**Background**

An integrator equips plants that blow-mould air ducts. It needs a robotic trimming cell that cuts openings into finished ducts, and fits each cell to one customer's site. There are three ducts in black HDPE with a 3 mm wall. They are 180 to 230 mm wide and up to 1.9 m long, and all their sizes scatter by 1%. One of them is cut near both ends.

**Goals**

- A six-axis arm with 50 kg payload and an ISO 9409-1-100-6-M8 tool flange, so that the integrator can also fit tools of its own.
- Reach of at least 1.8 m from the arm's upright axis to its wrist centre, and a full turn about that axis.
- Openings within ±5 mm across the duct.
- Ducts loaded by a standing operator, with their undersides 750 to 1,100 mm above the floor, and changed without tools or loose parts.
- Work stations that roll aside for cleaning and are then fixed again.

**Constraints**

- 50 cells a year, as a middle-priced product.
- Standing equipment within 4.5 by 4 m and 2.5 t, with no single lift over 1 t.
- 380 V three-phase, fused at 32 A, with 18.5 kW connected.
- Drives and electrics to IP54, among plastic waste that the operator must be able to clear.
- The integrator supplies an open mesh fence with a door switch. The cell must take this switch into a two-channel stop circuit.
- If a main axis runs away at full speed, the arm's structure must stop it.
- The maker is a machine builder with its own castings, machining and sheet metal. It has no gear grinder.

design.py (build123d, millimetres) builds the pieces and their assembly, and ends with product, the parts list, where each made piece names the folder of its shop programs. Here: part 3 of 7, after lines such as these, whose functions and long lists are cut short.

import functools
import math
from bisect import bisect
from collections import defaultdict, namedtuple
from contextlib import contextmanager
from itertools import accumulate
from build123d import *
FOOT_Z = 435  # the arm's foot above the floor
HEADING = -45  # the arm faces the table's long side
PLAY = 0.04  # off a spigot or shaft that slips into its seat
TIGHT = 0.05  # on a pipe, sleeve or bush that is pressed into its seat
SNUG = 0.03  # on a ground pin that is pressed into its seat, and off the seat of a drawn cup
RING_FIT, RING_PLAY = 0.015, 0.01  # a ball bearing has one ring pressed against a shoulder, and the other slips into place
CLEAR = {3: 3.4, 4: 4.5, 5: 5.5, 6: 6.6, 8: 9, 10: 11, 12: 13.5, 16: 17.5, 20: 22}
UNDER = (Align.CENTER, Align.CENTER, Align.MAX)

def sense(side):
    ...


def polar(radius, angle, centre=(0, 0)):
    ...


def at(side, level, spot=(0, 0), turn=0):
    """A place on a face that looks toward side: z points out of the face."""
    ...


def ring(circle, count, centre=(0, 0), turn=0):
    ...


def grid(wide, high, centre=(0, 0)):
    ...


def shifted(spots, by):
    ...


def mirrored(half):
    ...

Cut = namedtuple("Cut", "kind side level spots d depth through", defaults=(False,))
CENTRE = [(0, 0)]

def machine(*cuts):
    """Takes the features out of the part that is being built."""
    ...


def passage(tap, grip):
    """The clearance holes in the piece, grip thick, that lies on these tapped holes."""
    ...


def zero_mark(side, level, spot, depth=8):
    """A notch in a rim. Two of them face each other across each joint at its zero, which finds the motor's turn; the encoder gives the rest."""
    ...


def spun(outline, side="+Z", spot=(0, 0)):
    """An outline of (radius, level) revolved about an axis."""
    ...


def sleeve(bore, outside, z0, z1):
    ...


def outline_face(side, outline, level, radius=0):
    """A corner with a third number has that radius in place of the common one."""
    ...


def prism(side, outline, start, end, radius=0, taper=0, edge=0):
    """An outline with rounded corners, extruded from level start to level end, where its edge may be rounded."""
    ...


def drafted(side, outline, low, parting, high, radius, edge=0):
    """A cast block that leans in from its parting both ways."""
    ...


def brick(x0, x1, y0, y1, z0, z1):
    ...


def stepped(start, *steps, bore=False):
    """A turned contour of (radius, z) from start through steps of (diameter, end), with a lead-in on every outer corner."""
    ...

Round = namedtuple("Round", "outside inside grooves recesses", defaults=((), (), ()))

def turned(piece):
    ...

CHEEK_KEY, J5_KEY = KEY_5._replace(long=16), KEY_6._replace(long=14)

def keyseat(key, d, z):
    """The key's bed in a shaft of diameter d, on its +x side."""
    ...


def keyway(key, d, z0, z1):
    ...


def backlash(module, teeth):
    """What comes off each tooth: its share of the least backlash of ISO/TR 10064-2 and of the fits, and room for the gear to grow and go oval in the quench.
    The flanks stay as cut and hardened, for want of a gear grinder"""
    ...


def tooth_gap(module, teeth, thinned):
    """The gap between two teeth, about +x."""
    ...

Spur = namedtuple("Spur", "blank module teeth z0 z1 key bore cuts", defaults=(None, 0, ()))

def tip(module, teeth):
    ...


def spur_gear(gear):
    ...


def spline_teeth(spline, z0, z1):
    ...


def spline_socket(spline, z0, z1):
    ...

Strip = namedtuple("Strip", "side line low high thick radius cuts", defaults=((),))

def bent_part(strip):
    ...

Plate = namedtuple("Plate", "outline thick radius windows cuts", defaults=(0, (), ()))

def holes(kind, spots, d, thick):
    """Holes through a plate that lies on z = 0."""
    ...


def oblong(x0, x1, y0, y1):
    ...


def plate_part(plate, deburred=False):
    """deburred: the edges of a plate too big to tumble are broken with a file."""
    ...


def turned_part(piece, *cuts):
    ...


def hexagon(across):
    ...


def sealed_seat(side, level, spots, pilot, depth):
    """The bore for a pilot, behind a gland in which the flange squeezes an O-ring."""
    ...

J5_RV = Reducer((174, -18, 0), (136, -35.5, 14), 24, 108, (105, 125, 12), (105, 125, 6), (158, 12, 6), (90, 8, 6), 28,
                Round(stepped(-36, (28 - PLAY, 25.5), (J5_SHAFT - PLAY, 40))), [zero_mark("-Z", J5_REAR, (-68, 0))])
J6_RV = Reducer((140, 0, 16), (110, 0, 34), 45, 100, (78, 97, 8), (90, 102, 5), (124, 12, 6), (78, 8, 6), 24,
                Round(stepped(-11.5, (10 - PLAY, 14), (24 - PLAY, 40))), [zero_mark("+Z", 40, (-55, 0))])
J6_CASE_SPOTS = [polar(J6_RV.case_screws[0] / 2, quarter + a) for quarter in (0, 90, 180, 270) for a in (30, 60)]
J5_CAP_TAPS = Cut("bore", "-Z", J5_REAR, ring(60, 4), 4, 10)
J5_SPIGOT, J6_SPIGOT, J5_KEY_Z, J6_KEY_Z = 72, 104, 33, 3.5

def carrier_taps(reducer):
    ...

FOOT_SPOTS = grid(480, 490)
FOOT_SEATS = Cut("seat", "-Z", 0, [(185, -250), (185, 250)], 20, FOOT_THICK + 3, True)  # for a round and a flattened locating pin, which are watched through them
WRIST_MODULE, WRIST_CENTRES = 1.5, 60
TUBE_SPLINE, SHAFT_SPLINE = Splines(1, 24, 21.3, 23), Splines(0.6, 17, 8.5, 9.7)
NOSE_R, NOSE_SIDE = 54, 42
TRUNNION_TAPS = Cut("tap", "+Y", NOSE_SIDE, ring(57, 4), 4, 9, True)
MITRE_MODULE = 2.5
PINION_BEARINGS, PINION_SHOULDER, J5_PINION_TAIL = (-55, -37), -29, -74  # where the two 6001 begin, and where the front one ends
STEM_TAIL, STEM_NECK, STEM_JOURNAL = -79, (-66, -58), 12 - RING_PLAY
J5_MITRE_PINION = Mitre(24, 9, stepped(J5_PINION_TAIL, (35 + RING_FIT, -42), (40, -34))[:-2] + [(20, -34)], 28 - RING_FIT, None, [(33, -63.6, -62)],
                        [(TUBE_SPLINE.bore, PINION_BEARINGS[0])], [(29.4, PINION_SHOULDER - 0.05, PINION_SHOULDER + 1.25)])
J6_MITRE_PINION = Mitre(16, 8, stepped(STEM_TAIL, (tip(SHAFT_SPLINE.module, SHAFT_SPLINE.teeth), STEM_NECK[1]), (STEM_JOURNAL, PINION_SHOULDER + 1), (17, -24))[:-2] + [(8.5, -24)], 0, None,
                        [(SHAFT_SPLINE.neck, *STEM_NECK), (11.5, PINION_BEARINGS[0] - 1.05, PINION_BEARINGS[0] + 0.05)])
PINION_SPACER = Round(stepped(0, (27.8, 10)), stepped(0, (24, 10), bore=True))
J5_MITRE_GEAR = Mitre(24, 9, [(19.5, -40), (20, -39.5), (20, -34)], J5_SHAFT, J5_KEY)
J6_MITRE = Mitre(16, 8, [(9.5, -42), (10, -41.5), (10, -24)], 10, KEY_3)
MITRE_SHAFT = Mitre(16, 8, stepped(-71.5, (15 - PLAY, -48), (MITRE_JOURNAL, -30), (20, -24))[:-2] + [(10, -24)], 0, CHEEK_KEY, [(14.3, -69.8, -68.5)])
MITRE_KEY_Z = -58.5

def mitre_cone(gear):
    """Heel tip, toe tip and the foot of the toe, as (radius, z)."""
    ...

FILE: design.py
def mitre_blank(gear):
    heel, toe, foot = mitre_cone(gear)
    r = MITRE_MODULE * gear.teeth / 2
    bore = stepped(gear.back[0][1], *gear.tail, (gear.bore, foot[1]), bore=True) if gear.bore else [(0, foot[1] - 1), (6, foot[1] - 1), (6, foot[1])]
    return Round([*gear.back, (r - 4, -r - 4), heel, toe], [*bore, foot, toe], gear.grooves, gear.recesses)


def mitre_heel_plane(gear):
    """The plane that touches the back cone on +x, where the teeth have the outline of a spur gear's."""
    r = MITRE_MODULE * gear.teeth / 2
    return Plane((0, 0, -2 * r), (1, 0, 1), (-1, 0, 1))


def mitre_gear(gear):
    blank = mitre_blank(gear)
    heel = mitre_heel_plane(gear) * tooth_gap(MITRE_MODULE, gear.teeth * math.sqrt(2), backlash(MITRE_MODULE, gear.teeth)).outer_wire()
    gap = Solid.make_loft([heel.transform_geometry(Matrix([[k, 0, 0, 0], [0, k, 0, 0], [0, 0, k, 0]])) for k in (mitre_cone(gear)[1][0] / mitre_cone(gear)[0][0] - 0.02, 1.05)], ruled=True)
    with BuildPart() as part:
        turned(blank._replace(inside=blank.inside[:-1]))
        with PolarLocations(0, gear.teeth, 180 / gear.teeth):
            add(gap, mode=Mode.SUBTRACT)
        if gear.key and gear.bore:
            keyway(gear.key, gear.bore, gear.back[0][1], 0)
        elif gear.key:
            keyseat(gear.key, 15, MITRE_KEY_Z)
    return part.part


def make_j5_mitre_pinion():
    with BuildPart() as part:
        add(mitre_gear(J5_MITRE_PINION))
        spline_socket(TUBE_SPLINE, J5_PINION_TAIL, PINION_BEARINGS[0])
    return part.part


def make_j6_mitre_pinion():
    with BuildPart() as part:
        add(mitre_gear(J6_MITRE_PINION))
        spline_teeth(SHAFT_SPLINE, STEM_TAIL, STEM_NECK[0])
    return part.part


def make_pinion_spacer():
    return turned_part(PINION_SPACER)


def make_j5_mitre_gear():
    return mitre_gear(J5_MITRE_GEAR)


def make_j6_mitre_gear():
    return mitre_gear(J6_MITRE)


def make_mitre_shaft():
    return mitre_gear(MITRE_SHAFT)


# The J6 train in the yoke's far cheek, along y from the wrist centre
CHEEK_TEETH = 29
IDLER_X, LAY_X = WRIST_MODULE * CHEEK_TEETH, 2 * WRIST_MODULE * CHEEK_TEETH
CARTRIDGE_BORE = stepped(30, (32 - RING_FIT, 48), (28, 56.5), bore=True)
TRUNNION = Round(stepped(30, (46 - PLAY, NOSE_SIDE), (70 + RING_FIT, 55), (74, 56.5)), CARTRIDGE_BORE)
TRUNNION_CUTS = [Cut("bore", "+Z", 56.5, TRUNNION_TAPS.spots, 8, 5.5), Cut("drill", "+Z", 51, TRUNNION_TAPS.spots, CLEAR[4], 9, True)]
LAY_SLEEVE = Round(stepped(30, (46 + TIGHT, 55), (49, 56.5)), CARTRIDGE_BORE)
CHEEK_GEAR = Spur(Round(stepped(48, (23, 49), (25, 58.5), (tip(WRIST_MODULE, CHEEK_TEETH), 68.5)), stepped(48, (15, 68.5), bore=True)), WRIST_MODULE, CHEEK_TEETH, 58.5, 68.5, CHEEK_KEY, 15)
IDLER_HUB, THRUST_WASHER = (60, 70), (12.2, 24, 1.5)
IDLER = Spur(Round(stepped(58.5, (tip(WRIST_MODULE, CHEEK_TEETH), 68.5), (24, IDLER_HUB[1])), stepped(58.5, (26, IDLER_HUB[0]), (16 - SNUG, IDLER_HUB[1]), bore=True)), WRIST_MODULE, CHEEK_TEETH, 58.5, 68.5)
# The pin is pressed into the cheek cover, and a screw draws its collar against it.
IDLER_PIN = Round(stepped(56, (12, 71.6), (30, 74), (20 + SNUG, 81.5)), grooves=[(11.5, 57.1, 58.4)])
IDLER_PIN_TAP = Cut("tap", "+Z", 81.5, CENTRE, 6, 10)


def make_trunnion():
    return turned_part(TRUNNION, *TRUNNION_CUTS)


def make_lay_sleeve():
    return turned_part(LAY_SLEEVE)


def make_cheek_gear():
    return spur_gear(CHEEK_GEAR)


def make_idler():
    return spur_gear(IDLER)


def make_idler_pin():
    return turned_part(IDLER_PIN, IDLER_PIN_TAP)


# ---------------------------------------------------------------- yoke: the wrist centre at the origin, x along J6
J5_SEAT, CHEEK_FACE, J6_SEAT, CHEEK_COVER_THICK = -66, 74, 116, 8
CHEEK = [(-60, -26), (-26, -60), (J6_SEAT, -68), (J6_SEAT, 68), (-26, 60), (-60, 26), (-62, 0)]
YOKE_BRIDGE = [(57, 0), (57.5, -17), (76, -43), (110, -67.5), (125, -67.5), (125, 67.5), (110, 67.5), (76, 43), (57.5, 17)]
YOKE_PLAN = [(-100, J5_SEAT - 5), (J6_SEAT + 5, J5_SEAT - 5), (J6_SEAT + 5, CHEEK_FACE + 5), (-100, CHEEK_FACE + 5)]
J5_CASE_TAPS = Cut("tap", "-Y", J5_SEAT, ring(*J5_RV.case_screws[:2]), 6, 14)
J6_CASE_TAPS = Cut("tap", "+X", J6_SEAT, J6_CASE_SPOTS, 6, 11)
CHEEK_TAPS = Cut("tap", "+Y", CHEEK_FACE, [(x, way * z) for x, z in ((-38, 38), (35, 54), (88, 56)) for way in (1, -1)], 5, 12)
CHEEK_DOWELS = Cut("ream", "+Y", CHEEK_FACE, [(62, -50), (62, 50)], 6, 8)  # reamed through cover and yoke together
LAY_PORTS = Cut("tap", "-Y", J5_SEAT, [(101, -12), (101, 12)], 6, 8)  # to the second mitre pair and the J6 reducer
CHEEK_PORTS = Cut("tap", "+Y", CHEEK_FACE + CHEEK_COVER_THICK, [(LAY_X + 16, 0), (-34, 0)], 6, CHEEK_COVER_THICK, True)
CHEEK_CLIP_TAP = CHEEK_PORTS._replace(spots=[(-7, 12)])  # for the clamp of the spindle's cable
YOKE_CUTS = [
    Cut("flat", "+Y", CHEEK_FACE, oblong(-70, 130, -80, 80), 0, 6), Cut("seat", "+Y", CHEEK_FACE, CENTRE, 90 + RING_PLAY, 31), Cut("bore", "+Y", CHEEK_FACE, [(IDLER_X, 0), (LAY_X, 0)], 50, 19),
    Cut("seat", "+Y", 55, [(LAY_X, 0)], 46, 46), CHEEK_TAPS, CHEEK_DOWELS,
    Cut("flat", "-Y", J5_SEAT, oblong(-100, 130, -100, 100), 0, 6), Cut("seat", "-Y", J5_SEAT, CENTRE, J5_RV.body[0], 23), J5_CASE_TAPS,
    Cut("flat", "+X", J6_SEAT, oblong(-80, 90, -80, 80), 0, 6), *sealed_seat("+X", J6_SEAT, CENTRE, J6_SPIGOT, 4), Cut("bore", "+X", J6_SEAT, CENTRE, 48, 24), J6_CASE_TAPS,
    LAY_PORTS, Cut("drill", "-Y", J5_SEAT, LAY_PORTS.spots, 5, 48, True),
]
CHEEK_COVER_CUTS = [passage(CHEEK_TAPS, CHEEK_COVER_THICK), CHEEK_PORTS, CHEEK_CLIP_TAP,
                    *[Cut("ream", "+Y", CHEEK_FACE + CHEEK_COVER_THICK, spots, d, CHEEK_COVER_THICK, True) for spots, d in (([(IDLER_X, 0)], 20), (CHEEK_DOWELS.spots, CHEEK_DOWELS.d))]]


@functools.cache
def yoke_casting():
    near = prism("+Y", [polar(88, -80), (125, -67), (125, 67), polar(88, 80)], -75, -40) + spun([(0, -75), (88, -75), (88, -40), (0, -40)], "+Y")
    far = prism("+Y", [(x + 16 * (x == J6_SEAT), z) for x, z in CHEEK], 40, 85, 8)
    with BuildPart() as yoke:
        add(near & drafted("+Z", oblong(-110, 140, -90, -NOSE_SIDE - 2), -100, 0, 100, 5))
        add(far & drafted("+Z", oblong(-110, 140, NOSE_SIDE + 2, 100), -100, 0, 100, 5))
        add(prism("+Y", YOKE_BRIDGE, -55, 55))
        add(drafted("+Z", YOKE_PLAN, -100, 0, 100, 5), mode=Mode.INTERSECT)
    return yoke.part


def make_yoke():
    with BuildPart() as yoke:
        add(yoke_casting())
        machine(*YOKE_CUTS)
    return yoke.part


def make_cheek_cover():
    with BuildPart() as cover:
        extrude(outline_face("+Y", CHEEK, CHEEK_FACE, 8), CHEEK_COVER_THICK)
        machine(*CHEEK_COVER_CUTS)
    return cover.part


J5_CAP = Round([(52, 0), (52.5, 0.5), (52.5, 13), (49.5, 16)])
J5_CAP_CUTS = [Cut("bore", "+Z", 16, J5_CAP_TAPS.spots, 8, 4), Cut("drill", "+Z", 12, J5_CAP_TAPS.spots, CLEAR[4], 12, True), holes("tap", CENTRE, 16, 16), zero_mark("+Z", 16, (-52.5, 0), 5.5)]
# ISO 9409-1-100-6-M8 tool flange
TOOL_FLANGE = Round(stepped(-16, (125 - PLAY, 0)), stepped(-16, (J6_RV.face, -14), (20, -6), (63, 0), bore=True))
TOOL_TAPS = Cut("tap", "+Z", 0, ring(100, 6), 8, 14, True)
TOOL_DOWEL = [(50, 0)]
TOOL_FLANGE_CUTS = [TOOL_TAPS._replace(depth=16), Cut("ream", "+Z", 0, TOOL_DOWEL, 8, 8), Cut("bore", "+Z", 0, carrier_taps(J6_RV).spots, 11, 7), Cut("drill", "+Z", -7, carrier_taps(J6_RV).spots, CLEAR[6], 7, True),
                    zero_mark("+Z", 0, (-62.5, 0), 5.5)]


def make_j5_cap():
    return turned_part(J5_CAP, *J5_CAP_CUTS)


def make_tool_flange():
    return turned_part(TOOL_FLANGE, *TOOL_FLANGE_CUTS)


# ---------------------------------------------------------------- tool: the flange's centre at the origin, the cutter toward -z, the spindle plate toward -x
ADAPTER_THICK, TOOL_WIDE, SPINDLE_SIDE, TOOL_BACK, TOOL_BOTTOM, GUSSET_THICK, CUTTER_TIP = 16, 160, 100, -66, -345, 12, -512
ADAPTER = oblong(TOOL_BACK, 84, -TOOL_WIDE / 2, TOOL_WIDE / 2)
GUSSET_Y = TOOL_WIDE / 2 - GUSSET_THICK / 2
PLATE_TOP_TAPS = Cut("tap", "+Z", -ADAPTER_THICK, [(TOOL_BACK + 8, y) for y in (-52, 52)], 8, 20)
GUSSET_TOP_TAPS = Cut("tap", "+Z", -ADAPTER_THICK, [(-32, 0), (62, 0)], 6, 16)
GUSSET_BACK_TAPS = Cut("tap", "-X", -SPINDLE_SIDE / 2, [(0, z) for z in (-65, -190, -255, -320)], 6, 16)
SPINDLE_TAPS = Cut("tap", "-X", -SPINDLE_SIDE / 2, grid(60, 160, (0, -210)), 8, 12)
# Spindle, plate and gussets come off the adapter as one, by the screws from above; dowels keep the tool point
PLATE_TOP_DOWELS = Cut("ream", "+Z", -ADAPTER_THICK, [(TOOL_BACK + 8, y) for y in (-36, 36)], 6, 8)  # reamed blind into adapter and plate, from the joint between them
SPINDLE_DOWELS = Cut("bore", "-X", -SPINDLE_SIDE / 2, [(0, -290), (0, -130)], 6, 8)
TOOL_POST_TAP = Cut("tap", "+X", ADAPTER[1][0], [(-14.5, -ADAPTER_THICK / 2)], 8, 13)  # for the clamp of the spindle's cable
ADAPTER_GUSSET_SPOTS = [(x, way * GUSSET_Y) for x, _ in GUSSET_TOP_TAPS.spots for way in (1, -1)]
ADAPTER_CUTS = [
    Cut("seat", "+Z", 0, CENTRE, 63, 5), Cut("ream", "+Z", 0, TOOL_DOWEL, 8, 8), Cut("drill", "+Z", 0, [*TOOL_TAPS.spots, *PLATE_TOP_TAPS.spots], CLEAR[8], ADAPTER_THICK, True),
    Cut("drill", "+Z", 0, ADAPTER_GUSSET_SPOTS, CLEAR[6], ADAPTER_THICK, True), Cut("bore", "+Z", 0, PLATE_TOP_TAPS.spots, 14, 8), Cut("bore", "-Z", -ADAPTER_THICK, TOOL_TAPS.spots, 14, 8),
    PLATE_TOP_DOWELS._replace(side="-Z", depth=9),
]
SPINDLE_PLATE = oblong(-TOOL_WIDE / 2, TOOL_WIDE / 2, TOOL_BOTTOM, -ADAPTER_THICK)
SPINDLE_PLATE_POCKET, POCKET_DEEP, POCKET_R, WINDOW_R = oblong(-46, 46, -312, -52), 5, 11, 9
SPINDLE_PLATE_CUTS = [PLATE_TOP_TAPS, PLATE_TOP_DOWELS, passage(SPINDLE_TAPS, 16 - POCKET_DEEP), Cut("ream", "-X", TOOL_BACK + POCKET_DEEP, SPINDLE_DOWELS.spots[:1], 6, 16 - POCKET_DEEP, True),
                      Cut("drill", "-X", TOOL_BACK, [(way * GUSSET_Y, z) for _, z in GUSSET_BACK_TAPS.spots for way in (1, -1)], CLEAR[6], 16, True)]
DOWEL_SLOT, DOWEL_SLOT_R = grid(SPINDLE_DOWELS.d + 0.02, 10, SPINDLE_DOWELS.spots[1]), 2.5  # the upper dowel only sets the spindle upright, and leaves the pitch of the pair free
GUSSET = [(-SPINDLE_SIDE / 2, TOOL_BOTTOM), (-10, TOOL_BOTTOM), (84, -40), (84, -ADAPTER_THICK), (-SPINDLE_SIDE / 2, -ADAPTER_THICK)]
GUSSET_WINDOW = [(-24, -240), (0, -240), (60, -46), (-24, -46)]
CENTRING_RING = Round(stepped(-5, (63 - PLAY, 5.9)), stepped(-5, (45, 5.9), bore=True))


def make_adapter_plate():
    with BuildPart() as plate:
        extrude(outline_face("-Z", ADAPTER, 0, 3), ADAPTER_THICK)
        machine(*ADAPTER_CUTS, TOOL_POST_TAP)
    return plate.part


def make_spindle_plate():
    with BuildPart() as plate:
        extrude(outline_face("+X", SPINDLE_PLATE, TOOL_BACK), ADAPTER_THICK)
        extrude(outline_face("+X", SPINDLE_PLATE_POCKET, TOOL_BACK, POCKET_R), POCKET_DEEP, mode=Mode.SUBTRACT)
        extrude(outline_face("+X", DOWEL_SLOT, TOOL_BACK, DOWEL_SLOT_R), ADAPTER_THICK, mode=Mode.SUBTRACT)
        machine(*SPINDLE_PLATE_CUTS)
    return plate.part


def make_gusset():
    with BuildPart() as gusset:
        extrude(outline_face("+Y", GUSSET, -GUSSET_THICK / 2), GUSSET_THICK)
        extrude(outline_face("+Y", GUSSET_WINDOW, -GUSSET_THICK / 2, WINDOW_R), GUSSET_THICK, mode=Mode.SUBTRACT)
        machine(GUSSET_TOP_TAPS, GUSSET_BACK_TAPS)
    return gusset.part


def make_centring_ring():
    return turned_part(CENTRING_RING)


SPINDLE_TOP, SPINDLE_FOOT, SPINDLE_NOSE = -84, -348, -405
SPINDLE_SOCKET = at("+X", 76, (0, -125))


def make_spindle_housing():
    with BuildPart() as housing:
        extrude(outline_face("+Z", grid(SPINDLE_SIDE, SPINDLE_SIDE), SPINDLE_FOOT), SPINDLE_TOP - SPINDLE_FOOT)
        chamfer(housing.edges().filter_by(Axis.Z), 9)
        machine(Cut("bore", "-Z", SPINDLE_FOOT, CENTRE, 80, 240), Cut("bore", "+Z", SPINDLE_TOP, CENTRE, 47, 30), SPINDLE_TAPS._replace(kind="bore"), SPINDLE_DOWELS)
    return housing.part


def make_spindle_terminal_box():
    with BuildPart() as box:
        add(prism("+X", grid(60, 70, (0, -125)), SPINDLE_SIDE / 2, 66, 6, 0, 3))
        with Locations(SPINDLE_SOCKET):
            Cylinder(11.5, 12, align=UNDER)
    return box.part


def make_spindle_fan_cover():
    with BuildPart() as cover:
        add(prism("+Z", grid(96, 96), SPINDLE_TOP, -44, 14, 0, 5))
        add(prism("+Z", grid(90, 90), SPINDLE_TOP, -47, 11), mode=Mode.SUBTRACT)
        machine(Cut("drill", "+Z", -44, ring(56, 8), 16, 3, True))
    return cover.part


def make_spindle_nose():
    return turned_part(Round([(30, SPINDLE_NOSE), (38, SPINDLE_NOSE + 10), (38, SPINDLE_FOOT - 10), (46, SPINDLE_FOOT - 8), (46, SPINDLE_FOOT)], [(18, SPINDLE_NOSE), (18, -394), (31, -394), (31, SPINDLE_FOOT)]))


def make_spindle_shaft():
    """With its rotor, and a DIN 6499 ER32 taper of 16 degrees."""
    with BuildPart() as shaft:
        turned(Round(stepped(-452, (40, -430), (35, -366), (41, -300), (47, -160), (30, -104), (25, -70))))
        add(spun([(0, -452), (16, -452), (11.8, -422), (0, -422)]), mode=Mode.SUBTRACT)
    return shaft.part


def make_collet():
    with BuildPart() as collet:
        add(spun([(4, -460), (12, -460), (16, -455), (16, -452), (11.94, -423), (4, -423)]))
        for z, turn in ((-446, 0), (-437, 45)):  # slit from both ends in turn
            with Locations((0, 0, z)), PolarLocations(10, 4, turn):
                Box(14, 0.6, 37, mode=Mode.SUBTRACT)
    return collet.part


def make_collet_nut():
    with BuildPart() as part:
        add(spun([(12, -460), (22, -460), (25, -456), (25, -436), (20, -436), (20, -455), (16, -455)]))
        with Locations((0, 0, -452)), PolarLocations(25, 6):
            Box(5, 6, 16, mode=Mode.SUBTRACT)
    return part.part


def make_cutter():
    with BuildPart() as cutter:
        add(sleeve(0, 8, CUTTER_TIP, -432))
        for way in (0, 180):  # two straight flutes
            add(Rot(0, 0, way) * brick(0, 5, 1, 5, CUTTER_TIP, CUTTER_TIP + 32), mode=Mode.SUBTRACT)
    return cutter.part


CABLE_D, STRAP_EYE = 8.5, 15  # the spindle's cable, and how far a strap holds it off the forearm


def cable_strap(tube, holds=True):
    """A rubber-lined band round the forearm. It holds the spindle's cable on +x, or else only keeps it from chafing the paint."""
    with BuildPart() as strap:
        with BuildSketch():
            Circle(tube / 2 + 4)
            if holds:
                with Locations((tube / 2 + STRAP_EYE, 0)):
                    Circle(STRAP_EYE - 2)
                    Circle(CABLE_D / 2, mode=Mode.SUBTRACT)
            Circle(tube / 2, mode=Mode.SUBTRACT)
        extrude(amount=10, both=True)
    return strap.part


# ---------------------------------------------------------------- floor plate and riser: x toward the table, from the J1 axis
FLOOR_THICK, RISER_LONG, RISER_WIDE, RISER_SHEET = 30, 380, 300, 15
RISER_FACED = FLOOR_THICK - 2  # what is left of the top plate, which is faced and drilled after welding
RISER_HIGH = FOOT_Z - FLOOR_THICK - RISER_FACED
ANCHOR_SPOTS = grid(1080, 930, (-100, 0))
FLOOR_CLIP_TAP = Cut("tap", "+Z", FLOOR_THICK, [(-660, -100)], 6, 14)
FLOOR_EARTH = Cut("tap", "+Z", FLOOR_THICK, [(460, -330), (-20, -490), (-340, 490)], 6, 14)  # for table, stand and tray
RISER_EARTH = Cut("tap", "+Z", RISER_FACED, [(60, 320)], 6, 14)
RISER_PINS = Cut("ream", "+Z", RISER_FACED, FOOT_SEATS.spots, 12, 20)
FLOOR_PLATE = Plate(oblong(-700, 500, -525, 525), FLOOR_THICK, 10, (), [holes("drill", ANCHOR_SPOTS, CLEAR[20], FLOOR_THICK), FLOOR_CLIP_TAP, FLOOR_EARTH])
RISER_TOP = Plate(grid(690, 690), RISER_FACED, 10, (), [holes("tap", FOOT_SPOTS, 20, RISER_FACED), RISER_EARTH, RISER_PINS])
RISER_SIDE = Plate(oblong(-RISER_LONG / 2, RISER_LONG / 2, 0, RISER_HIGH), RISER_SHEET, 0, [([(-85, 25), (85, 25), (0, 175)], 8), ([(-85, RISER_HIGH - 25), (0, RISER_HIGH - 175), (85, RISER_HIGH - 25)], 8)])
RISER_END = Plate(oblong(RISER_SHEET - RISER_WIDE / 2, RISER_WIDE / 2 - RISER_SHEET, 0, RISER_HIGH), RISER_SHEET)


def make_floor_plate():
    return plate_part(FLOOR_PLATE, deburred=True)


def make_riser_top():
    return plate_part(RISER_TOP, deburred=True)


def foot_pin(flattened=False):
    """DIN 6321, 20 g6 with a tapered nose, on a shank of 12 n6. The flattened one bears on two lands, on x, and so leaves the pitch of the pair free."""
    r = FOOT_SEATS.d / 2 - 0.01
    with BuildPart() as pin:
        turned(Round([*stepped(-18, (RISER_PINS.d + 0.02, 0))[:2], (RISER_PINS.d / 2 + 0.01, 0), (r, 0), (r, 19), (r - 1.6, 25)]))
        if flattened:
            add(prism("+Z", [(12, 0), (0, 12), (-12, 0), (0, -12)], -18, 25) & brick(-12, 12, -7, 7, -18, 25), mode=Mode.INTERSECT)
    return pin.part


def make_riser_side():
    return plate_part(RISER_SIDE)


def make_riser_end():
    return plate_part(RISER_END)


# ---------------------------------------------------------------- table and stand
TUBE, TUBE_WALL, TUBE_R, TOP_THICK, PANEL_SHEET = 50, 3, 4, 10, 1.5
TABLE_Z, STAND_Z, FRAME_Z = 750, 790, 110
TABLE_NEAR, TABLE_FAR, TABLE_LEFT, TABLE_RIGHT, TABLE_CUT = 550, 1790, -1030, 1110, 400
TABLE_CORNERS = [(TABLE_NEAR, TABLE_LEFT + TABLE_CUT), (TABLE_NEAR + TABLE_CUT, TABLE_LEFT), (TABLE_FAR - TABLE_CUT, TABLE_LEFT), (TABLE_FAR, TABLE_LEFT + TABLE_CUT), (TABLE_FAR, TABLE_RIGHT), (TABLE_NEAR, TABLE_RIGHT)]
TABLE_SIDES = [math.dist(a, b) for a, b in zip(TABLE_CORNERS, [*TABLE_CORNERS[1:], TABLE_CORNERS[0]])]
BAY_Z, BAY_HIGH = FRAME_Z + TUBE, TABLE_Z - TOP_THICK - FRAME_Z - 2 * TUBE
LONG_BAY, END_BAY = (TABLE_SIDES[3] - 3 * TUBE) / 2, (TABLE_SIDES[1] - 3 * TUBE) / 2
STAND_AT, STAND_WIDE, STAND_DEEP = (-750, -775), 540, 650
# A square tube along x: its length on the outer side, at y = 0, and the mitres of its ends
Rail = namedtuple("Rail", "long start end", defaults=(0, 0))
CORNER_RAIL, END_RAIL, LONG_RAIL, FAR_RAIL = Rail(TABLE_SIDES[0], 22.5, 22.5), Rail(TABLE_SIDES[1], 22.5, 22.5), Rail(TABLE_SIDES[3], 22.5, 45), Rail(TABLE_SIDES[4], 45, 45)
CROSS_RAIL, TABLE_POST = Rail(TABLE_SIDES[4] - 2 * TUBE), Rail(BAY_HIGH)
STAND_LEG, STAND_RAIL, STAND_SIDE_RAIL = Rail(STAND_Z - TOP_THICK - FRAME_Z), Rail(STAND_WIDE - 2 * TUBE), Rail(STAND_DEEP - 2 * TUBE)


def rail(size):
    with BuildPart() as tube:
        with BuildSketch(Plane.YZ), Locations((TUBE / 2, 0)):
            RectangleRounded(TUBE, TUBE, TUBE_R)
            RectangleRounded(TUBE - 2 * TUBE_WALL, TUBE - 2 * TUBE_WALL, TUBE_R - TUBE_WALL, mode=Mode.SUBTRACT)
        extrude(amount=size.long)
        if size.start:
            split(bisect_by=Plane((0, 0, 0), z_dir=polar(1, -size.start)))
            split(bisect_by=Plane((size.long, 0, 0), z_dir=polar(1, 180 + size.end)))
    return tube.part


def make_corner_rail():
    return rail(CORNER_RAIL)


def make_end_rail():
    return rail(END_RAIL)


def make_long_rail():
    return rail(LONG_RAIL)

def make_far_rail():
    return rail(FAR_RAIL)


def make_cross_rail():
    return rail(CROSS_RAIL)


def make_table_post():
    return rail(TABLE_POST)


def make_stand_leg():
    return rail(STAND_LEG)


def make_stand_rail():
    return rail(STAND_RAIL)


def make_stand_side_rail():
    return rail(STAND_SIDE_RAIL)


CORNER_PANEL, END_PANEL, BACK_PANEL, FAR_PANEL = (Plate(oblong(0, wide, 0, BAY_HIGH), PANEL_SHEET) for wide in (554, END_BAY, LONG_BAY, CROSS_RAIL.long))
DOOR_GAP, DOOR_DEEP, HINGE_RISE = 4, 18, 7
DOOR_WIDE, DOOR_HIGH = LONG_BAY - 2 * DOOR_GAP, BAY_HIGH - 2 * DOOR_GAP
HANDLE_SPAN, DOOR_HANDLE_SPAN = 110, 160
DOOR_HANDLE_X = DOOR_WIDE - 45
DOOR = Strip("+X", [(DOOR_DEEP, 0.75 - DOOR_HIGH / 2), (0.75, 0.75 - DOOR_HIGH / 2), (0.75, DOOR_HIGH / 2 - 0.75), (DOOR_DEEP, DOOR_HIGH / 2 - 0.75)], 0, DOOR_WIDE, PANEL_SHEET, 1.5,
             [Cut("drill", "-Y", 0, [(DOOR_HANDLE_X, way * DOOR_HANDLE_SPAN / 2) for way in (1, -1)], CLEAR[6], PANEL_SHEET, True)])


def make_corner_panel():
    return plate_part(CORNER_PANEL)


def make_end_panel():
    return plate_part(END_PANEL)


def make_back_panel():
    return plate_part(BACK_PANEL)


def make_far_panel():
    return plate_part(FAR_PANEL)


def make_door():
    return bent_part(DOOR)


def hinge_leaf(way, side):
    """Half of a weld-on hinge about z, with its flap on one side: the frame's half (way -1) lies below and carries the pin."""
    with BuildPart() as leaf:
        add(sleeve(0, 2 * HINGE_RISE - 0.4, 0.05 * way, 30 * way))
        add(prism("+Z", [(0, 0), (3 * side, HINGE_RISE), (18 * side, HINGE_RISE), (18 * side, HINGE_RISE - 3), (6 * side, 0)], 0.05 * way, 30 * way))
        add(sleeve(0, 7 if way < 0 else 7.1, -1, 24 if way < 0 else 25), mode=Mode.ADD if way < 0 else Mode.SUBTRACT)
    return leaf.part


def make_door_magnet():
    return brick(0, 36, PANEL_SHEET, 20, -25, 25)


def bow_handle(span, high, d):
    with BuildPart() as handle:
        with BuildLine(Plane.XZ) as path:
            FilletPolyline((-span / 2, 0), (-span / 2, high), (span / 2, high), (span / 2, 0), radius=18)
        with BuildSketch(), Locations((-span / 2, 0)):
            Circle(d / 2)
        sweep(path=path.line)
        machine(Cut("bore", "-Z", 0, [(-span / 2, 0), (span / 2, 0)], 6, 12))
    return handle.part


CASTOR_AT, CASTOR_HOLES = (88, 42), (61.5, 51.5)
FOOT_PLATE = Plate(oblong(-25, 135, -25, 85), 10, 4, (), (holes("tap", CENTRE, 16, 10), holes("tap", grid(*CASTOR_HOLES, CASTOR_AT), 8, 10)))
# The anchor brackets are screwed to pads through upright slots: they ride 20 clear while the frame rolls
ANCHOR_WIDE, ANCHOR_SHEET, ANCHOR_SCREW_Z, ANCHOR_LIFT, ANCHOR_DROP = 80, 6, 130, 20, 10
ANCHOR_TAPS = holes("tap", [(x, ANCHOR_SCREW_Z) for x in (-22, 22)], 8, 10)
ANCHOR_PAD = Plate(oblong(-ANCHOR_WIDE / 2, ANCHOR_WIDE / 2, FRAME_Z + TUBE_R, FRAME_Z + 40), ANCHOR_TAPS.depth, 3, (), [ANCHOR_TAPS])
ANCHOR_SLOTS = [Cut("flat", "-Y", -ANCHOR_PAD.thick, oblong(x - 4.5, x + 4.5, z - ANCHOR_LIFT - 4, z + ANCHOR_DROP + 4), 4, ANCHOR_SHEET) for x, z in ANCHOR_TAPS.spots]
ANCHOR_BRACKET = Strip("+X", shifted([(-3, 156), (-3, 3), (-85, 3)], (-ANCHOR_PAD.thick, 0)), -ANCHOR_WIDE / 2, ANCHOR_WIDE / 2, ANCHOR_SHEET, 8, [holes("drill", [(0, -68)], CLEAR[12], ANCHOR_SHEET), *ANCHOR_SLOTS])


def make_foot_plate():
    return plate_part(FOOT_PLATE)


def make_anchor_pad():
    return plate_part(ANCHOR_PAD)


def make_anchor_bracket():
    return bent_part(ANCHOR_BRACKET)


def make_levelling_foot():
    with BuildPart() as foot:
        add(spun([(0, 0), (40, 0), (40, 6), (16, 22), (8, 24), (8, 134), (7, 135), (0, 135)]))
        add(prism("+Z", hexagon(24), 26, 35))
    return foot.part


def make_castor_fork():
    with BuildPart() as fork:
        add(prism("-Z", grid(77, 67), 0, -2.5, 6))
        machine(Cut("drill", "+Z", 0, grid(*CASTOR_HOLES), 8.2, 2.5, True))
        add(sleeve(0, 50, -14, -2.5))
        for y in (-18.5, 16):
            add(prism("+Y", [(16, -13), (-16, -13), (-42, -60), (-36, -72), (-22, -72)], y, y + 2.5))
        add(spun([(0, -22), (4, -22), (4, 22), (0, 22)], "+Y", (-30, -62.5)))
    return fork.part


def make_castor_wheel():
    return spun([(4.05, -15.9), (10, -15.9), (12, -10), (28, -12.5), (34, -12.5), (37.5, -8), (37.5, 8), (34, 12.5), (28, 12.5), (12, 10), (10, 15.9), (4.05, 15.9)], "+Y", (-30, -62.5))


# ---------------------------------------------------------------- fixtures, laid out in the cell's own x and y
def on_table(spots):
    return [polar(math.hypot(x, y), math.degrees(math.atan2(y, x)) - HEADING) for x, y in spots]


# A duct's middle line on the table: from its mouth along a straight, round a bend (a positive turn is to the left), and along a second straight.
# The mouldings scatter by 1% in size. Each lies in a trough with TROUGH_ROOM at its sides, whose bend locates it; gates and pins only guide it in, and stand DUCT_ROOM off. The fork's pegs centre the near duct's free end.
Run = namedtuple("Run", "start way before radius turn after")
RUNS = {"near": Run((245, -1501), 90, 200, 560, 45, 0), "middle": Run((595, -1587), 90, 460, 290, -66, 1130), "far": Run((565, 110), -90, 250, 170, 105, 740)}
STRAIGHT = Run((0, 0), 0, 2000, 1, 0, 0)
# Of each duct: its width, and the heights above the table of its floor and its highest roof
Bore = namedtuple("Bore", "wide low top")
BORES = {"near": Bore(180, 100, 290), "middle": Bore(200, 180, 290), "far": Bore(190, 205, 330)}
GATE_THICK, DUCT_R, DUCT_ROOM, TROUGH_ROOM = 20, 38, 14, 2.5


def bend_end(run):
    return run.before + math.radians(abs(run.turn)) * run.radius


def on_run(run, s, aside=0):
    """The place s from the mouth and aside to the left; x looks along the duct."""
    r, bent_by = math.copysign(run.radius, run.turn), min(max(s, run.before), bend_end(run)) - run.before
    return Pos(*run.start) * Rot(0, 0, run.way) * Pos(min(s, run.before), r) * Rot(0, 0, math.degrees(bent_by / r)) * Pos(max(s - bend_end(run), 0), aside - r)


def spot_on(run, s, aside=0):
    return tuple(on_run(run, s, aside).position)[:2]


def bend_corner(run, first, second):
    """Where a line beside the first straight meets one beside the second."""
    turn, r = math.radians(run.turn), math.copysign(run.radius, run.turn)
    return in_cell(on_run(run, run.before), [(((r - second) - (r - first) * math.cos(turn)) / math.sin(turn), first)])[0]


def leg_place(duct, second=False):
    """On the table, where the duct's first or second straight begins."""
    return Pos(0, 0, TABLE_Z) * on_run(RUNS[duct], bend_end(RUNS[duct]) * second)


def own_run(duct, second=False):
    """The duct's middle line as seen from that place."""
    return STRAIGHT if second else RUNS[duct]._replace(start=(0, 0), way=0)


def swept(run, stops, profile):
    """A solid along the run through stops of (s, size). profile gives the face across the run for a size, which changes gently, and only on the straights."""
    ends = [s for s in (run.before, bend_end(run)) if stops[0][0] < s - 0.01 and s + 0.01 < stops[-1][0]]
    stops, lengths = sorted([*stops, *[(s, max(stop for stop in stops if stop[0] < s)[1]) for s in ends]]), []
    for (s0, a), (s1, b) in zip(stops, stops[1:]):
        face = on_run(run, s0) * profile(a)
        if run.before < (s0 + s1) / 2 < bend_end(run):
            centre = on_run(run, s0, math.copysign(run.radius, run.turn)).position
            lengths.append(Solid.revolve(face, math.degrees((s1 - s0) / run.radius), Axis(centre, (0, 0, run.turn))))
        elif a == b:
            lengths.append(Solid.extrude(face, on_run(run, s1).position - on_run(run, s0).position))
        else:
            lengths.append(Solid.make_loft([(on_run(run, s0 + f * (s1 - s0)) * profile(a + f * f * (3 - 2 * f) * (b - a))).outer_wire() for f in (0, 1 / 3, 2 / 3, 1)]))
    return lengths[0].fuse(*lengths[1:]) if lengths[1:] else lengths[0]


def in_cell(place, spots):
    """Where spots of a level place lie in the cell."""
    return [tuple((place * Pos(*spot)).position)[:2] for spot in spots]


def gate_place(duct):
    """On the table under the middle of the gate before the duct's mouth; y looks at the duct."""
    return leg_place(duct) * Pos(-DUCT_ROOM - GATE_THICK / 2, 0) * Rot(0, 0, -90)


LINK_Y = -715
LINK_SPOTS = [(-555, LINK_Y), (145, LINK_Y)]
LINK_BAR = Strip("+Y", [(-575, STAND_Z + 3), (-465, STAND_Z + 3), (-425, TABLE_Z + 3), (165, TABLE_Z + 3)], LINK_Y - 30, LINK_Y + 30, 6, 6,
                 [Cut("drill", "+Z", level + 6, [spot], CLEAR[8], 6, True) for spot, level in zip(LINK_SPOTS, (STAND_Z, TABLE_Z))])
PIN_D, PIN_HIGH, PIN_SPIGOT = 20, 50, 12
LOCATING_PIN = Round([*stepped(-9.5, (PIN_SPIGOT + TIGHT, 0), (PIN_D, PIN_HIGH))[:-2], (PIN_D / 2, PIN_HIGH - 6), (PIN_D / 2 - 3, PIN_HIGH)])


def pin_holes(level, spots):
    return Cut("ream", "+Z", level, spots, PIN_SPIGOT, 10)


def beside(wide):
    """How far from a duct's middle a pin stands."""
    return wide / 2 + DUCT_ROOM + PIN_D / 2


# Fork and narrow gate lean out on dowels in pivot blocks, until their feet meet the top; a toggle clamp shuts each.
PIVOT_D, PIVOT_Z, PIVOT_WIDE, PIVOT_HIGH, GATE_LEAN = 12, 20, 25, 35, 20


def leaning_foot(thick):
    """The height at which a foot of that thickness ends."""
    return round(PIVOT_Z - (PIVOT_Z - thick / 2 * math.sin(math.radians(GATE_LEAN))) / math.cos(math.radians(GATE_LEAN)), 2)


PIVOT_SPOTS = [(0, -18), (0, -40)]
PIVOT_BLOCK = Plate(oblong(-PIVOT_WIDE / 2, PIVOT_WIDE / 2, -50, 10), PIVOT_HIGH, 0, (),
                    (holes("drill", PIVOT_SPOTS, CLEAR[6], PIVOT_HIGH), Cut("ream", "+X", PIVOT_WIDE / 2, [(0, PIVOT_Z)], PIVOT_D, PIVOT_WIDE, True)))
TOGGLE_PIVOT, TOGGLE_PAD_Z, TOGGLE_GRIP, TOGGLE_OPEN = (-87, 24), 80, 90, 80
TOGGLE_SPOTS = grid(30, 50, (0, TOGGLE_PIVOT[0]))


def pivot_sides(half):
    """Where the two blocks stand beside a foot of that half width."""
    return [(way * (half + 0.5 + PIVOT_WIDE / 2), 0) for way in (-1, 1)]


def pivot_spots(half):
    return [spot for side in pivot_sides(half) for spot in shifted(PIVOT_SPOTS, side)]


def pivot_eyes(half):
    return [Cut("drill", side, sense(side) * half, [(PIVOT_Z, GATE_THICK / 2)], PIVOT_D + 0.1, 16) for side in ("-X", "+X")]


# the stand's nest, and the fork that takes the duct's mouth; gates and fork lie flat here
MOUTH_AT, MOUTH_WIDE = (-775, -856), 228
END_NEST_AT, END_NEST_THICK = (-740, -809), 50
END_NEST_SPOTS = [(-195, 0), (185, 0)]
FORK_PLACE = Pos(MOUTH_AT[0], MOUTH_AT[1] - DUCT_ROOM - GATE_THICK / 2, STAND_Z)
FORK_X, FORK_FOOT, FORK_HIGH, DUCT_WALL = MOUTH_AT[0] - END_NEST_AT[0], 78, 215, 3
FORK_TAPS = Cut("tap", "-Y", -55, [(FORK_X + x, 42) for x in (-60, 60)], 6, 14)  # the fork shuts against these screws' heads
END_NEST_PINS = pin_holes(END_NEST_THICK, [(FORK_X + way * beside(MOUTH_WIDE), 0) for way in (-1, 1)])
END_NEST = Plate(grid(420, 110), END_NEST_THICK, 3, (), (holes("drill", END_NEST_SPOTS, CLEAR[8], END_NEST_THICK), FORK_TAPS, END_NEST_PINS))
FORK_HALF = [(FORK_FOOT, leaning_foot(GATE_THICK), 2), (FORK_FOOT, 66, 6), (140, 66, 48), (140, FORK_HIGH, 9), (116, FORK_HIGH, 9), (116, 104, 15), (96, 104), (84, 126, 8), (68, 126, 8), (56, 104)]
FORK_FINGERS = holes("ream", [(x, END_NEST_THICK + DUCT_WALL + 4) for x in (-45, 45)], 8, GATE_THICK)  # two dowels reach into the mouth and hold its floor down
# Two tapered pegs slide along the duct's sides as the fork shuts, and centre its mouth. Their tips catch it wherever the pins let it lie
PEG_ROOM, PEG_D, PEG_STRAIGHT, PEG_LONG = 1.5, 29, 30, 50
FORK_PEG_TAPS = Cut("tap", "+Z", 0, [(way * (MOUTH_WIDE / 2 + PEG_ROOM + PEG_D / 2), 150) for way in (-1, 1)], 8, 14)
FORK_PEG = Round([*stepped(0, (PEG_D, PEG_STRAIGHT))[:-2], (PEG_D / 2, PEG_STRAIGHT), (1.5, PEG_LONG)])
FORK = Plate(mirrored(FORK_HALF), GATE_THICK, 4, (), [holes("drill", [(-76, 114), (76, 114)], 8, GATE_THICK), FORK_FINGERS, passage(FORK_PEG_TAPS, GATE_THICK), *pivot_eyes(FORK_FOOT)])

# Each duct is held by cast covers that follow its roof and shoulders; the cutter works through their windows. A cover's origin lies on the duct's highest roof, over the start of its straight.
# It swings on two curved arms until their backs lie on the ledge, and its clamp screws press the duct into the trough through rubber caps.
COVER_GAP, COVER_WALL, COVER_RIM, COVER_OPEN, COVER_DRAFT = 10, 10, -34, 90, 3
CROWN = COVER_GAP + COVER_WALL
# An arm: how far its pivot lies beside the duct's middle and under its roof
Arm = namedtuple("Arm", "name out under")
SHORT_ARM, LONG_ARM = Arm("Short cover arm", 135, 20), Arm("Long cover arm", 155, 50)
ARM_THICK, ARM_FOOT, ARM_FOOT_THICK, ARM_SCREWS = 20, (100, 160), 16, (120, 146)
HUMP = 15  # the far duct's roof rises by this at its mouth and midway along its second straight
FAR_MOUTH_ROOF, FAR_DOME_ROOF = [(5, 0), (150, 0), (240, -HUMP)], [(100, -HUMP), (250, 0), (560, 0), (720, -HUMP)]
# A cover: its duct, whether on the second straight, and its stops of (s, roof); its arms, the middle and way of their hinge and half their distance; windows of (s, length, width); clamp screws of (s, aside);
# ears of (s, side) for the hold-down clamps; and the middles of its bow handles
Cover = namedtuple("Cover", "duct second stops arm hinge span windows screws ears handles", defaults=((), ()))
COVERS = {
    "near": Cover("near", False, [(85, 0), (630, 0)], SHORT_ARM, (250, -SHORT_ARM.out, 0), 80, [(250, 100, 84), (450, 100, 84)], [(110, -40), (110, 40), (570, 0)]),
    "middle": Cover("middle", False, [(5, 0), (585, 0)], LONG_ARM, (235, -LONG_ARM.out, 0), 135, [(175, 90, 96), (450, 100, 96)], [(45, -45), (45, 45), (342, 35), (545, 0)]),
    "long": Cover("middle", True, [(110, 0), (1120, 0)], LONG_ARM, (620, LONG_ARM.out, 180), 300, [(485, 140, 100), (755, 140, 100)], [(355, -35), (620, 0), (885, -35)], [(320, -1), (920, -1)], [215, 1035]),
    "far": Cover("far", True, FAR_DOME_ROOF, LONG_ARM, (405, LONG_ARM.out, 180), 130, [(405, 120, 90)], [(305, -32), (505, -32)], [(300, -1)]),
    "end": Cover("far", False, FAR_MOUTH_ROOF, LONG_ARM, (-30, 0, -90), 36, [], [(100, 0)], [(120, 1)]),
}
EAR, EAR_THICK = (44, 146), 10  # its length, and how far out it ends
HOLD_PIVOT, HOLD_REACH, HOLD_OPEN = (175, 62), 40, 80  # of a hold-down clamp: its pivot beside the duct's middle and above the ledge, and its arm
HOLD_SPOTS = grid(30, 26)
GRIP_AT, GRIP_D, GRIP_FEET, GRIP_ENDS, GRIP_HIGH = (295, 10), 36, 70, (-55, 145), 34  # the middle cover is lifted by a thick bar
CLAMP_SCREW_LONG, CAP_PRESS = 40, 0.4
# A tongue on the near cover lies under the narrow gate's hook, and one on the middle cover lies on the wide gate, under the swing bolt's nut.
BOLT_OUT, BOLT_EYE, BOLT_LONG, BOLT_SWING = 28, 14, 290, 104
TONGUE_TIPS, TONGUE_SPOTS = {"near": 0, "middle": -DUCT_ROOM - GATE_THICK / 2 - BOLT_OUT - 15}, [(105, 0), (135, 0)]
TONGUE = Plate([(0, 7), (22, 7), (22, -7), (0, -7), (0, -25), (148, -25), (148, 25), (0, 25)], 10, 4, (), [holes("drill", TONGUE_SPOTS, CLEAR[6], 10)])


def cover_place(which):
    cover = COVERS[which]
    return leg_place(cover.duct, cover.second) * Pos(0, 0, BORES[cover.duct].top)


def cover_run(which):
    return own_run(COVERS[which].duct, COVERS[which].second)


def hinge_seat(which):
    """In the cover's coordinates: on the ledge under the middle of its hinge; y looks at the duct."""
    x, y, way = COVERS[which].hinge
    return Pos(x, y, -COVERS[which].arm.under - PIVOT_Z) * Rot(0, 0, way)


def hold_seats(which):
    """Likewise, under the pivots of its hold-down clamps."""
    return [Pos(s, side * HOLD_PIVOT[0], hinge_seat(which).position.Z) * Rot(0, 0, 90 + 90 * side) for s, side in COVERS[which].ears]


def ledge_spots(place, *covers):
    """The screws of these covers' pivot blocks and clamps, as seen from the place."""
    seats = [(cover_place(which) * seat, spots) for which in covers for seat, spots in ((hinge_seat(which), pivot_spots(COVERS[which].span + ARM_THICK / 2)), *[(seat, HOLD_SPOTS) for seat in hold_seats(which)])]
    return [spot for seat, spots in seats for spot in in_cell(place.inverse() * seat, spots)]


def cover_arm(arm):
    """Lying flat, with the pivot at the origin and the duct toward +x."""
    crown, (heel, toe) = arm.under + CROWN, ARM_FOOT
    outline = [(-10, -12, 10), (12, -12, 10), (12, crown + 6, crown - 26), (heel - 6, crown + 6), (heel, crown), (toe, crown, 2), (toe, crown + ARM_FOOT_THICK), (heel + 10, crown + ARM_FOOT_THICK),
               (heel - 12, crown + 32, 30), (-PIVOT_Z, crown + 32, crown), (-PIVOT_Z, 14, 2)]
    return Plate(outline, ARM_THICK, 4, (), [holes("drill", CENTRE, PIVOT_D + 0.1, ARM_THICK), Cut("drill", "+Y", crown + ARM_FOOT_THICK, [(x, ARM_THICK / 2) for x in ARM_SCREWS], CLEAR[6], ARM_FOOT_THICK, True)])


def handle_spots(place, way, span):
    return [polar(span / 2, way + turn, place) for turn in (0, 180)]


def window(which, k):
    s, long, wide = COVERS[which].windows[k]
    return in_cell(on_run(cover_run(which), s), grid(long, wide))


def cover_holes(which):
    """Taps for arms and tongue, taps for the clamp screws, and the sunk holes of the handles' screws."""
    cover = COVERS[which]
    taps = in_cell(hinge_seat(which), [(way * cover.span, y) for way in (-1, 1) for y in ARM_SCREWS]) + (shifted(TONGUE_SPOTS, (TONGUE_TIPS[which], 0)) if which in TONGUE_TIPS else [])
    sunk = [spot for s in cover.handles for spot in handle_spots((s, 0), 0, HANDLE_SPAN)] + handle_spots(GRIP_AT, 90, GRIP_FEET) * (which == "middle")
    through = lambda kind, spots, d: Cut(kind, "+Z", CROWN, spots, d, COVER_WALL, True)
    return [through("tap", taps, 6), through("tap", [spot_on(cover_run(which), *spot) for spot in cover.screws], 8), *[through("drill", sunk, CLEAR[6]), Cut("sink", "-Z", COVER_GAP, sunk, 13.5, 0)] * bool(sunk)]


def arch(wide, roof, *offsets):
    """The face across a cover, down to its rim: within the line that stands one offset off the duct, or between two such lines."""
    flat, centre, edges, feet = wide / 2 - DUCT_R, roof - DUCT_R, [], []
    for r in (DUCT_R + offset for offset in offsets):
        start = math.degrees(math.asin((COVER_RIM - centre) / r))
        left = [Vector(0, *polar(r, angle, (flat, centre))) for angle in (start, (start + 90) / 2, 90)]
        right = [Vector(0, -p.Y, p.Z) for p in left[::-1]]
        edges += [Edge.make_three_point_arc(*left), Edge.make_line(left[-1], right[0]), Edge.make_three_point_arc(*right)]
        feet.append((left[0], right[-1]))
    return Face(Wire(edges + [Edge.make_line(*pair) for pair in (zip(*feet) if feet[1:] else feet)]))


def cover_vault(which, *offsets):
    """The arch along the cover's length; its ends lean in."""
    cover, run = COVERS[which], cover_run(which)
    with BuildPart() as vault:
        add(swept(run, cover.stops, lambda roof: arch(BORES[cover.duct].wide, roof, *offsets)))
        for s, way in ((cover.stops[0][0], -1), (cover.stops[-1][0], 1)):
            add(on_run(run, s) * prism("+Y", [(way * x, z) for x, z in ((-0.2, COVER_RIM - 1), (5, COVER_RIM - 1), (5, CROWN + 1), (-2, CROWN + 1))], -140, 140), mode=Mode.SUBTRACT)
    return vault.part


def cover_casting(which, solid=False):
    """solid: with its hollow filled, as the pattern has it."""
    cover = COVERS[which]
    with BuildPart() as casting:
        add(cover_vault(which, CROWN) if solid else cover_vault(which, CROWN, COVER_GAP))
        for s, side in cover.ears:
            add(prism("+Z", oblong(s - EAR[0] / 2, s + EAR[0] / 2, *sorted((side * (BORES[cover.duct].wide / 2 + COVER_GAP + 1), side * EAR[1]))), COVER_RIM, COVER_RIM + EAR_THICK, 5, COVER_DRAFT))
        for k in range(len(cover.windows)):
            add(prism("+Z", window(which, k), CROWN + 1, COVER_GAP, 24, COVER_DRAFT), mode=Mode.SUBTRACT)
    return casting.part


def cover_part(which):
    with BuildPart() as cover:
        add(cover_casting(which))
        machine(*cover_holes(which))
    return cover.part


# A nest: its duct, whether on the second straight, its outline, the heights of its underside and its ledge above the table, the reach of its trough, the pockets that lighten it from below, and its holes
Nest = namedtuple("Nest", "duct second outline low high trough pockets cuts")
POCKET_HIGH, NEST_POCKET_R = 110, 20


def ledge(which):
    return BORES[COVERS[which].duct].top + hinge_seat(which).position.Z


def ledge_taps(duct, second, *covers):
    return Cut("tap", "+Z", ledge(covers[0]), ledge_spots(leg_place(duct, second), *covers), 6, 14)


# The near nest is a trough of aluminium on pillars; a black cheek on it carries the near cover's hinge.
PILLAR_HIGH, NEST_THICK, GATE_LEG = 65, 60, 28
NEAR_RUN, MIDDLE_RUN, FAR_RUN = (own_run(duct) for duct in RUNS)
NEST_FRONT = GATE_LEG / 2 - DUCT_ROOM - GATE_THICK / 2  # the narrow gate shuts against it
NEST_TAPS = Cut("tap", "-Z", PILLAR_HIGH, [(22, 103), (22, -83), (265, 122), (400, -150), spot_on(NEAR_RUN, 610, 98), spot_on(NEAR_RUN, 610, -90)], 8, 18)
NEST_CHEEK_TAPS = Cut("tap", "-Z", 0, [(x, -150) for x in (170, 250, 330)], 8, 22)
NEST_CHEEK_HIGH = ledge("near") - PILLAR_HIGH - NEST_THICK
NEST_CHEEK = Plate(oblong(125, 375, -187, -112), NEST_CHEEK_HIGH, 0, (), (NEST_CHEEK_TAPS, ledge_taps("near", False, "near")._replace(level=NEST_CHEEK_HIGH)))
PILLAR = Round(stepped(0, (20, PILLAR_HIGH)), [(4.5, 0), (4.5, PILLAR_HIGH)])
# The other nests are black blocks. The far one stands on pillars, and a block at its end stops the duct's mouth and carries the end cover's hinge
FAR_PILLAR_HIGH, FAR_PILLAR_D, FAR_NEST_GRIP, END_BLOCK_LONG = 150, 40, 44, 85
FAR_PILLAR = Round(stepped(0, (FAR_PILLAR_D, FAR_PILLAR_HIGH)))
FAR_PILLAR_TAPS = [Cut("tap", side, level, CENTRE, 8, 20) for side, level in (("-Z", 0), ("+Z", FAR_PILLAR_HIGH))]
FAR_PILLAR_SPOTS = [spot_on(FAR_RUN, bend_end(FAR_RUN) + s, aside) for s, aside in ((-60, -150), (140, -160), (365, 165), (690, 165), (600, -122))]
END_BLOCK_TAPS = Cut("tap", "-X", 0, [(y, FAR_PILLAR_HIGH + 28) for y in (-75, 0, 75)], 8, 20)
END_BLOCK = Plate(oblong(-END_BLOCK_LONG, 0, -110, 110), ledge("end") - FAR_PILLAR_HIGH, 0, (), (
    Cut("drill", "-X", -END_BLOCK_LONG, shifted(END_BLOCK_TAPS.spots, (0, -FAR_PILLAR_HIGH)), CLEAR[8], END_BLOCK_LONG, True), holes("tap", ledge_spots(leg_place("far"), "end")[:4], 6, ledge("end") - FAR_PILLAR_HIGH)._replace(depth=14, through=False)))
HINGE_LEDGE, CLAMP_LEDGE, NEST_JOINT = 208, 200, 60
MIDDLE_NEST_END, FAR_NEST_END = bend_end(MIDDLE_RUN) + NEST_JOINT, bend_end(FAR_RUN) + FAR_RUN.after - 15
NESTS = {
    "near": Nest("near", False, [(NEST_FRONT, -187), (430, -187, 60), spot_on(NEAR_RUN, bend_end(NEAR_RUN), -112), spot_on(NEAR_RUN, bend_end(NEAR_RUN), 122), (270, 142, 300), (NEST_FRONT, 120)],
                 PILLAR_HIGH, PILLAR_HIGH + NEST_THICK, (NEST_FRONT, bend_end(NEAR_RUN)), [],
                 [NEST_TAPS, Cut("drill", "+Z", PILLAR_HIGH + NEST_THICK, NEST_CHEEK_TAPS.spots, CLEAR[8], NEST_THICK, True)]),
    "middle": Nest("middle", False, [(0, -HINGE_LEDGE), (*bend_corner(MIDDLE_RUN, -HINGE_LEDGE, -CLAMP_LEDGE), 80), spot_on(MIDDLE_RUN, MIDDLE_NEST_END, -CLAMP_LEDGE), spot_on(MIDDLE_RUN, MIDDLE_NEST_END, HINGE_LEDGE),
                                     (*bend_corner(MIDDLE_RUN, 145, HINGE_LEDGE), 380), (0, 145)], 0, ledge("middle"), (0, MIDDLE_NEST_END), [oblong(45, 450, -160, 100), in_cell(on_run(MIDDLE_RUN, 665), oblong(-110, 110, -110, 130))],
                   [Cut("tap", "-Z", 0, [(22, 120), (22, -183), (480, 120), (425, -184), spot_on(MIDDLE_RUN, MIDDLE_NEST_END - 28, 0)], 8, 22), ledge_taps("middle", False, "middle")]),
    "long": Nest("middle", True, oblong(NEST_JOINT + 0.5, 1090, -CLAMP_LEDGE, HINGE_LEDGE), 0, ledge("long"), (NEST_JOINT + 0.5, 1090), [oblong(x, x + 450, -155, 160) for x in (105, 595)],
                 [Cut("tap", "-Z", 0, [(x, y) for x in (180, 575, 980) for y in (-178, 184)], 8, 22), ledge_taps("middle", True, "long")]),
    "far": Nest("far", False, [(0, -110), (*bend_corner(FAR_RUN, -110, -CLAMP_LEDGE), 270), (*spot_on(FAR_RUN, bend_end(FAR_RUN) + 370, -CLAMP_LEDGE), 200), spot_on(FAR_RUN, FAR_NEST_END, -125),
                               spot_on(FAR_RUN, FAR_NEST_END, HINGE_LEDGE), (*bend_corner(FAR_RUN, CLAMP_LEDGE, HINGE_LEDGE), 20), (0, CLAMP_LEDGE)], FAR_PILLAR_HIGH, ledge("far"), (0, FAR_NEST_END), [],
                [Cut("bore", "+Z", ledge("far"), FAR_PILLAR_SPOTS, 14, ledge("far") - FAR_PILLAR_HIGH - FAR_NEST_GRIP), Cut("drill", "-Z", FAR_PILLAR_HIGH, FAR_PILLAR_SPOTS, CLEAR[8], FAR_NEST_GRIP, True),
                 Cut("tap", "+Z", ledge("far"), ledge_spots(leg_place("far"), "end", "far")[4:], 6, 14), END_BLOCK_TAPS]),
}
NEST_R = 6


def nest_place(which):
    return leg_place(NESTS[which].duct, NESTS[which].second)


def nest_part(which):
    nest = NESTS[which]
    bore, (s0, s1) = BORES[nest.duct], nest.trough
    with BuildPart() as block:
        extrude(outline_face("+Z", nest.outline, nest.low, NEST_R), nest.high - nest.low)
        add(swept(own_run(nest.duct, nest.second), [(s0 - 1, 0), (s1 + 1, 0)], lambda _: outline_face("+X", grid(bore.wide + 2 * TROUGH_ROOM, 200, (0, bore.low + 100)), 0, DUCT_R)), mode=Mode.SUBTRACT)
        for pocket in nest.pockets:
            extrude(outline_face("+Z", pocket, nest.low, NEST_POCKET_R), POCKET_HIGH, mode=Mode.SUBTRACT)
        machine(*nest.cuts)
    return block.part


# The narrow gate is screwed together from bars; its hook comes over the near cover's tongue as it shuts.
NARROW_HALF, WIDE_HALF, LEG_TOP, HEAD_BAR, BAR_R = 105, 128, 241, 32, 7
GATE_LEG_SPOTS = [(way * (NARROW_HALF - GATE_LEG / 2), GATE_THICK / 2) for way in (-1, 1)]
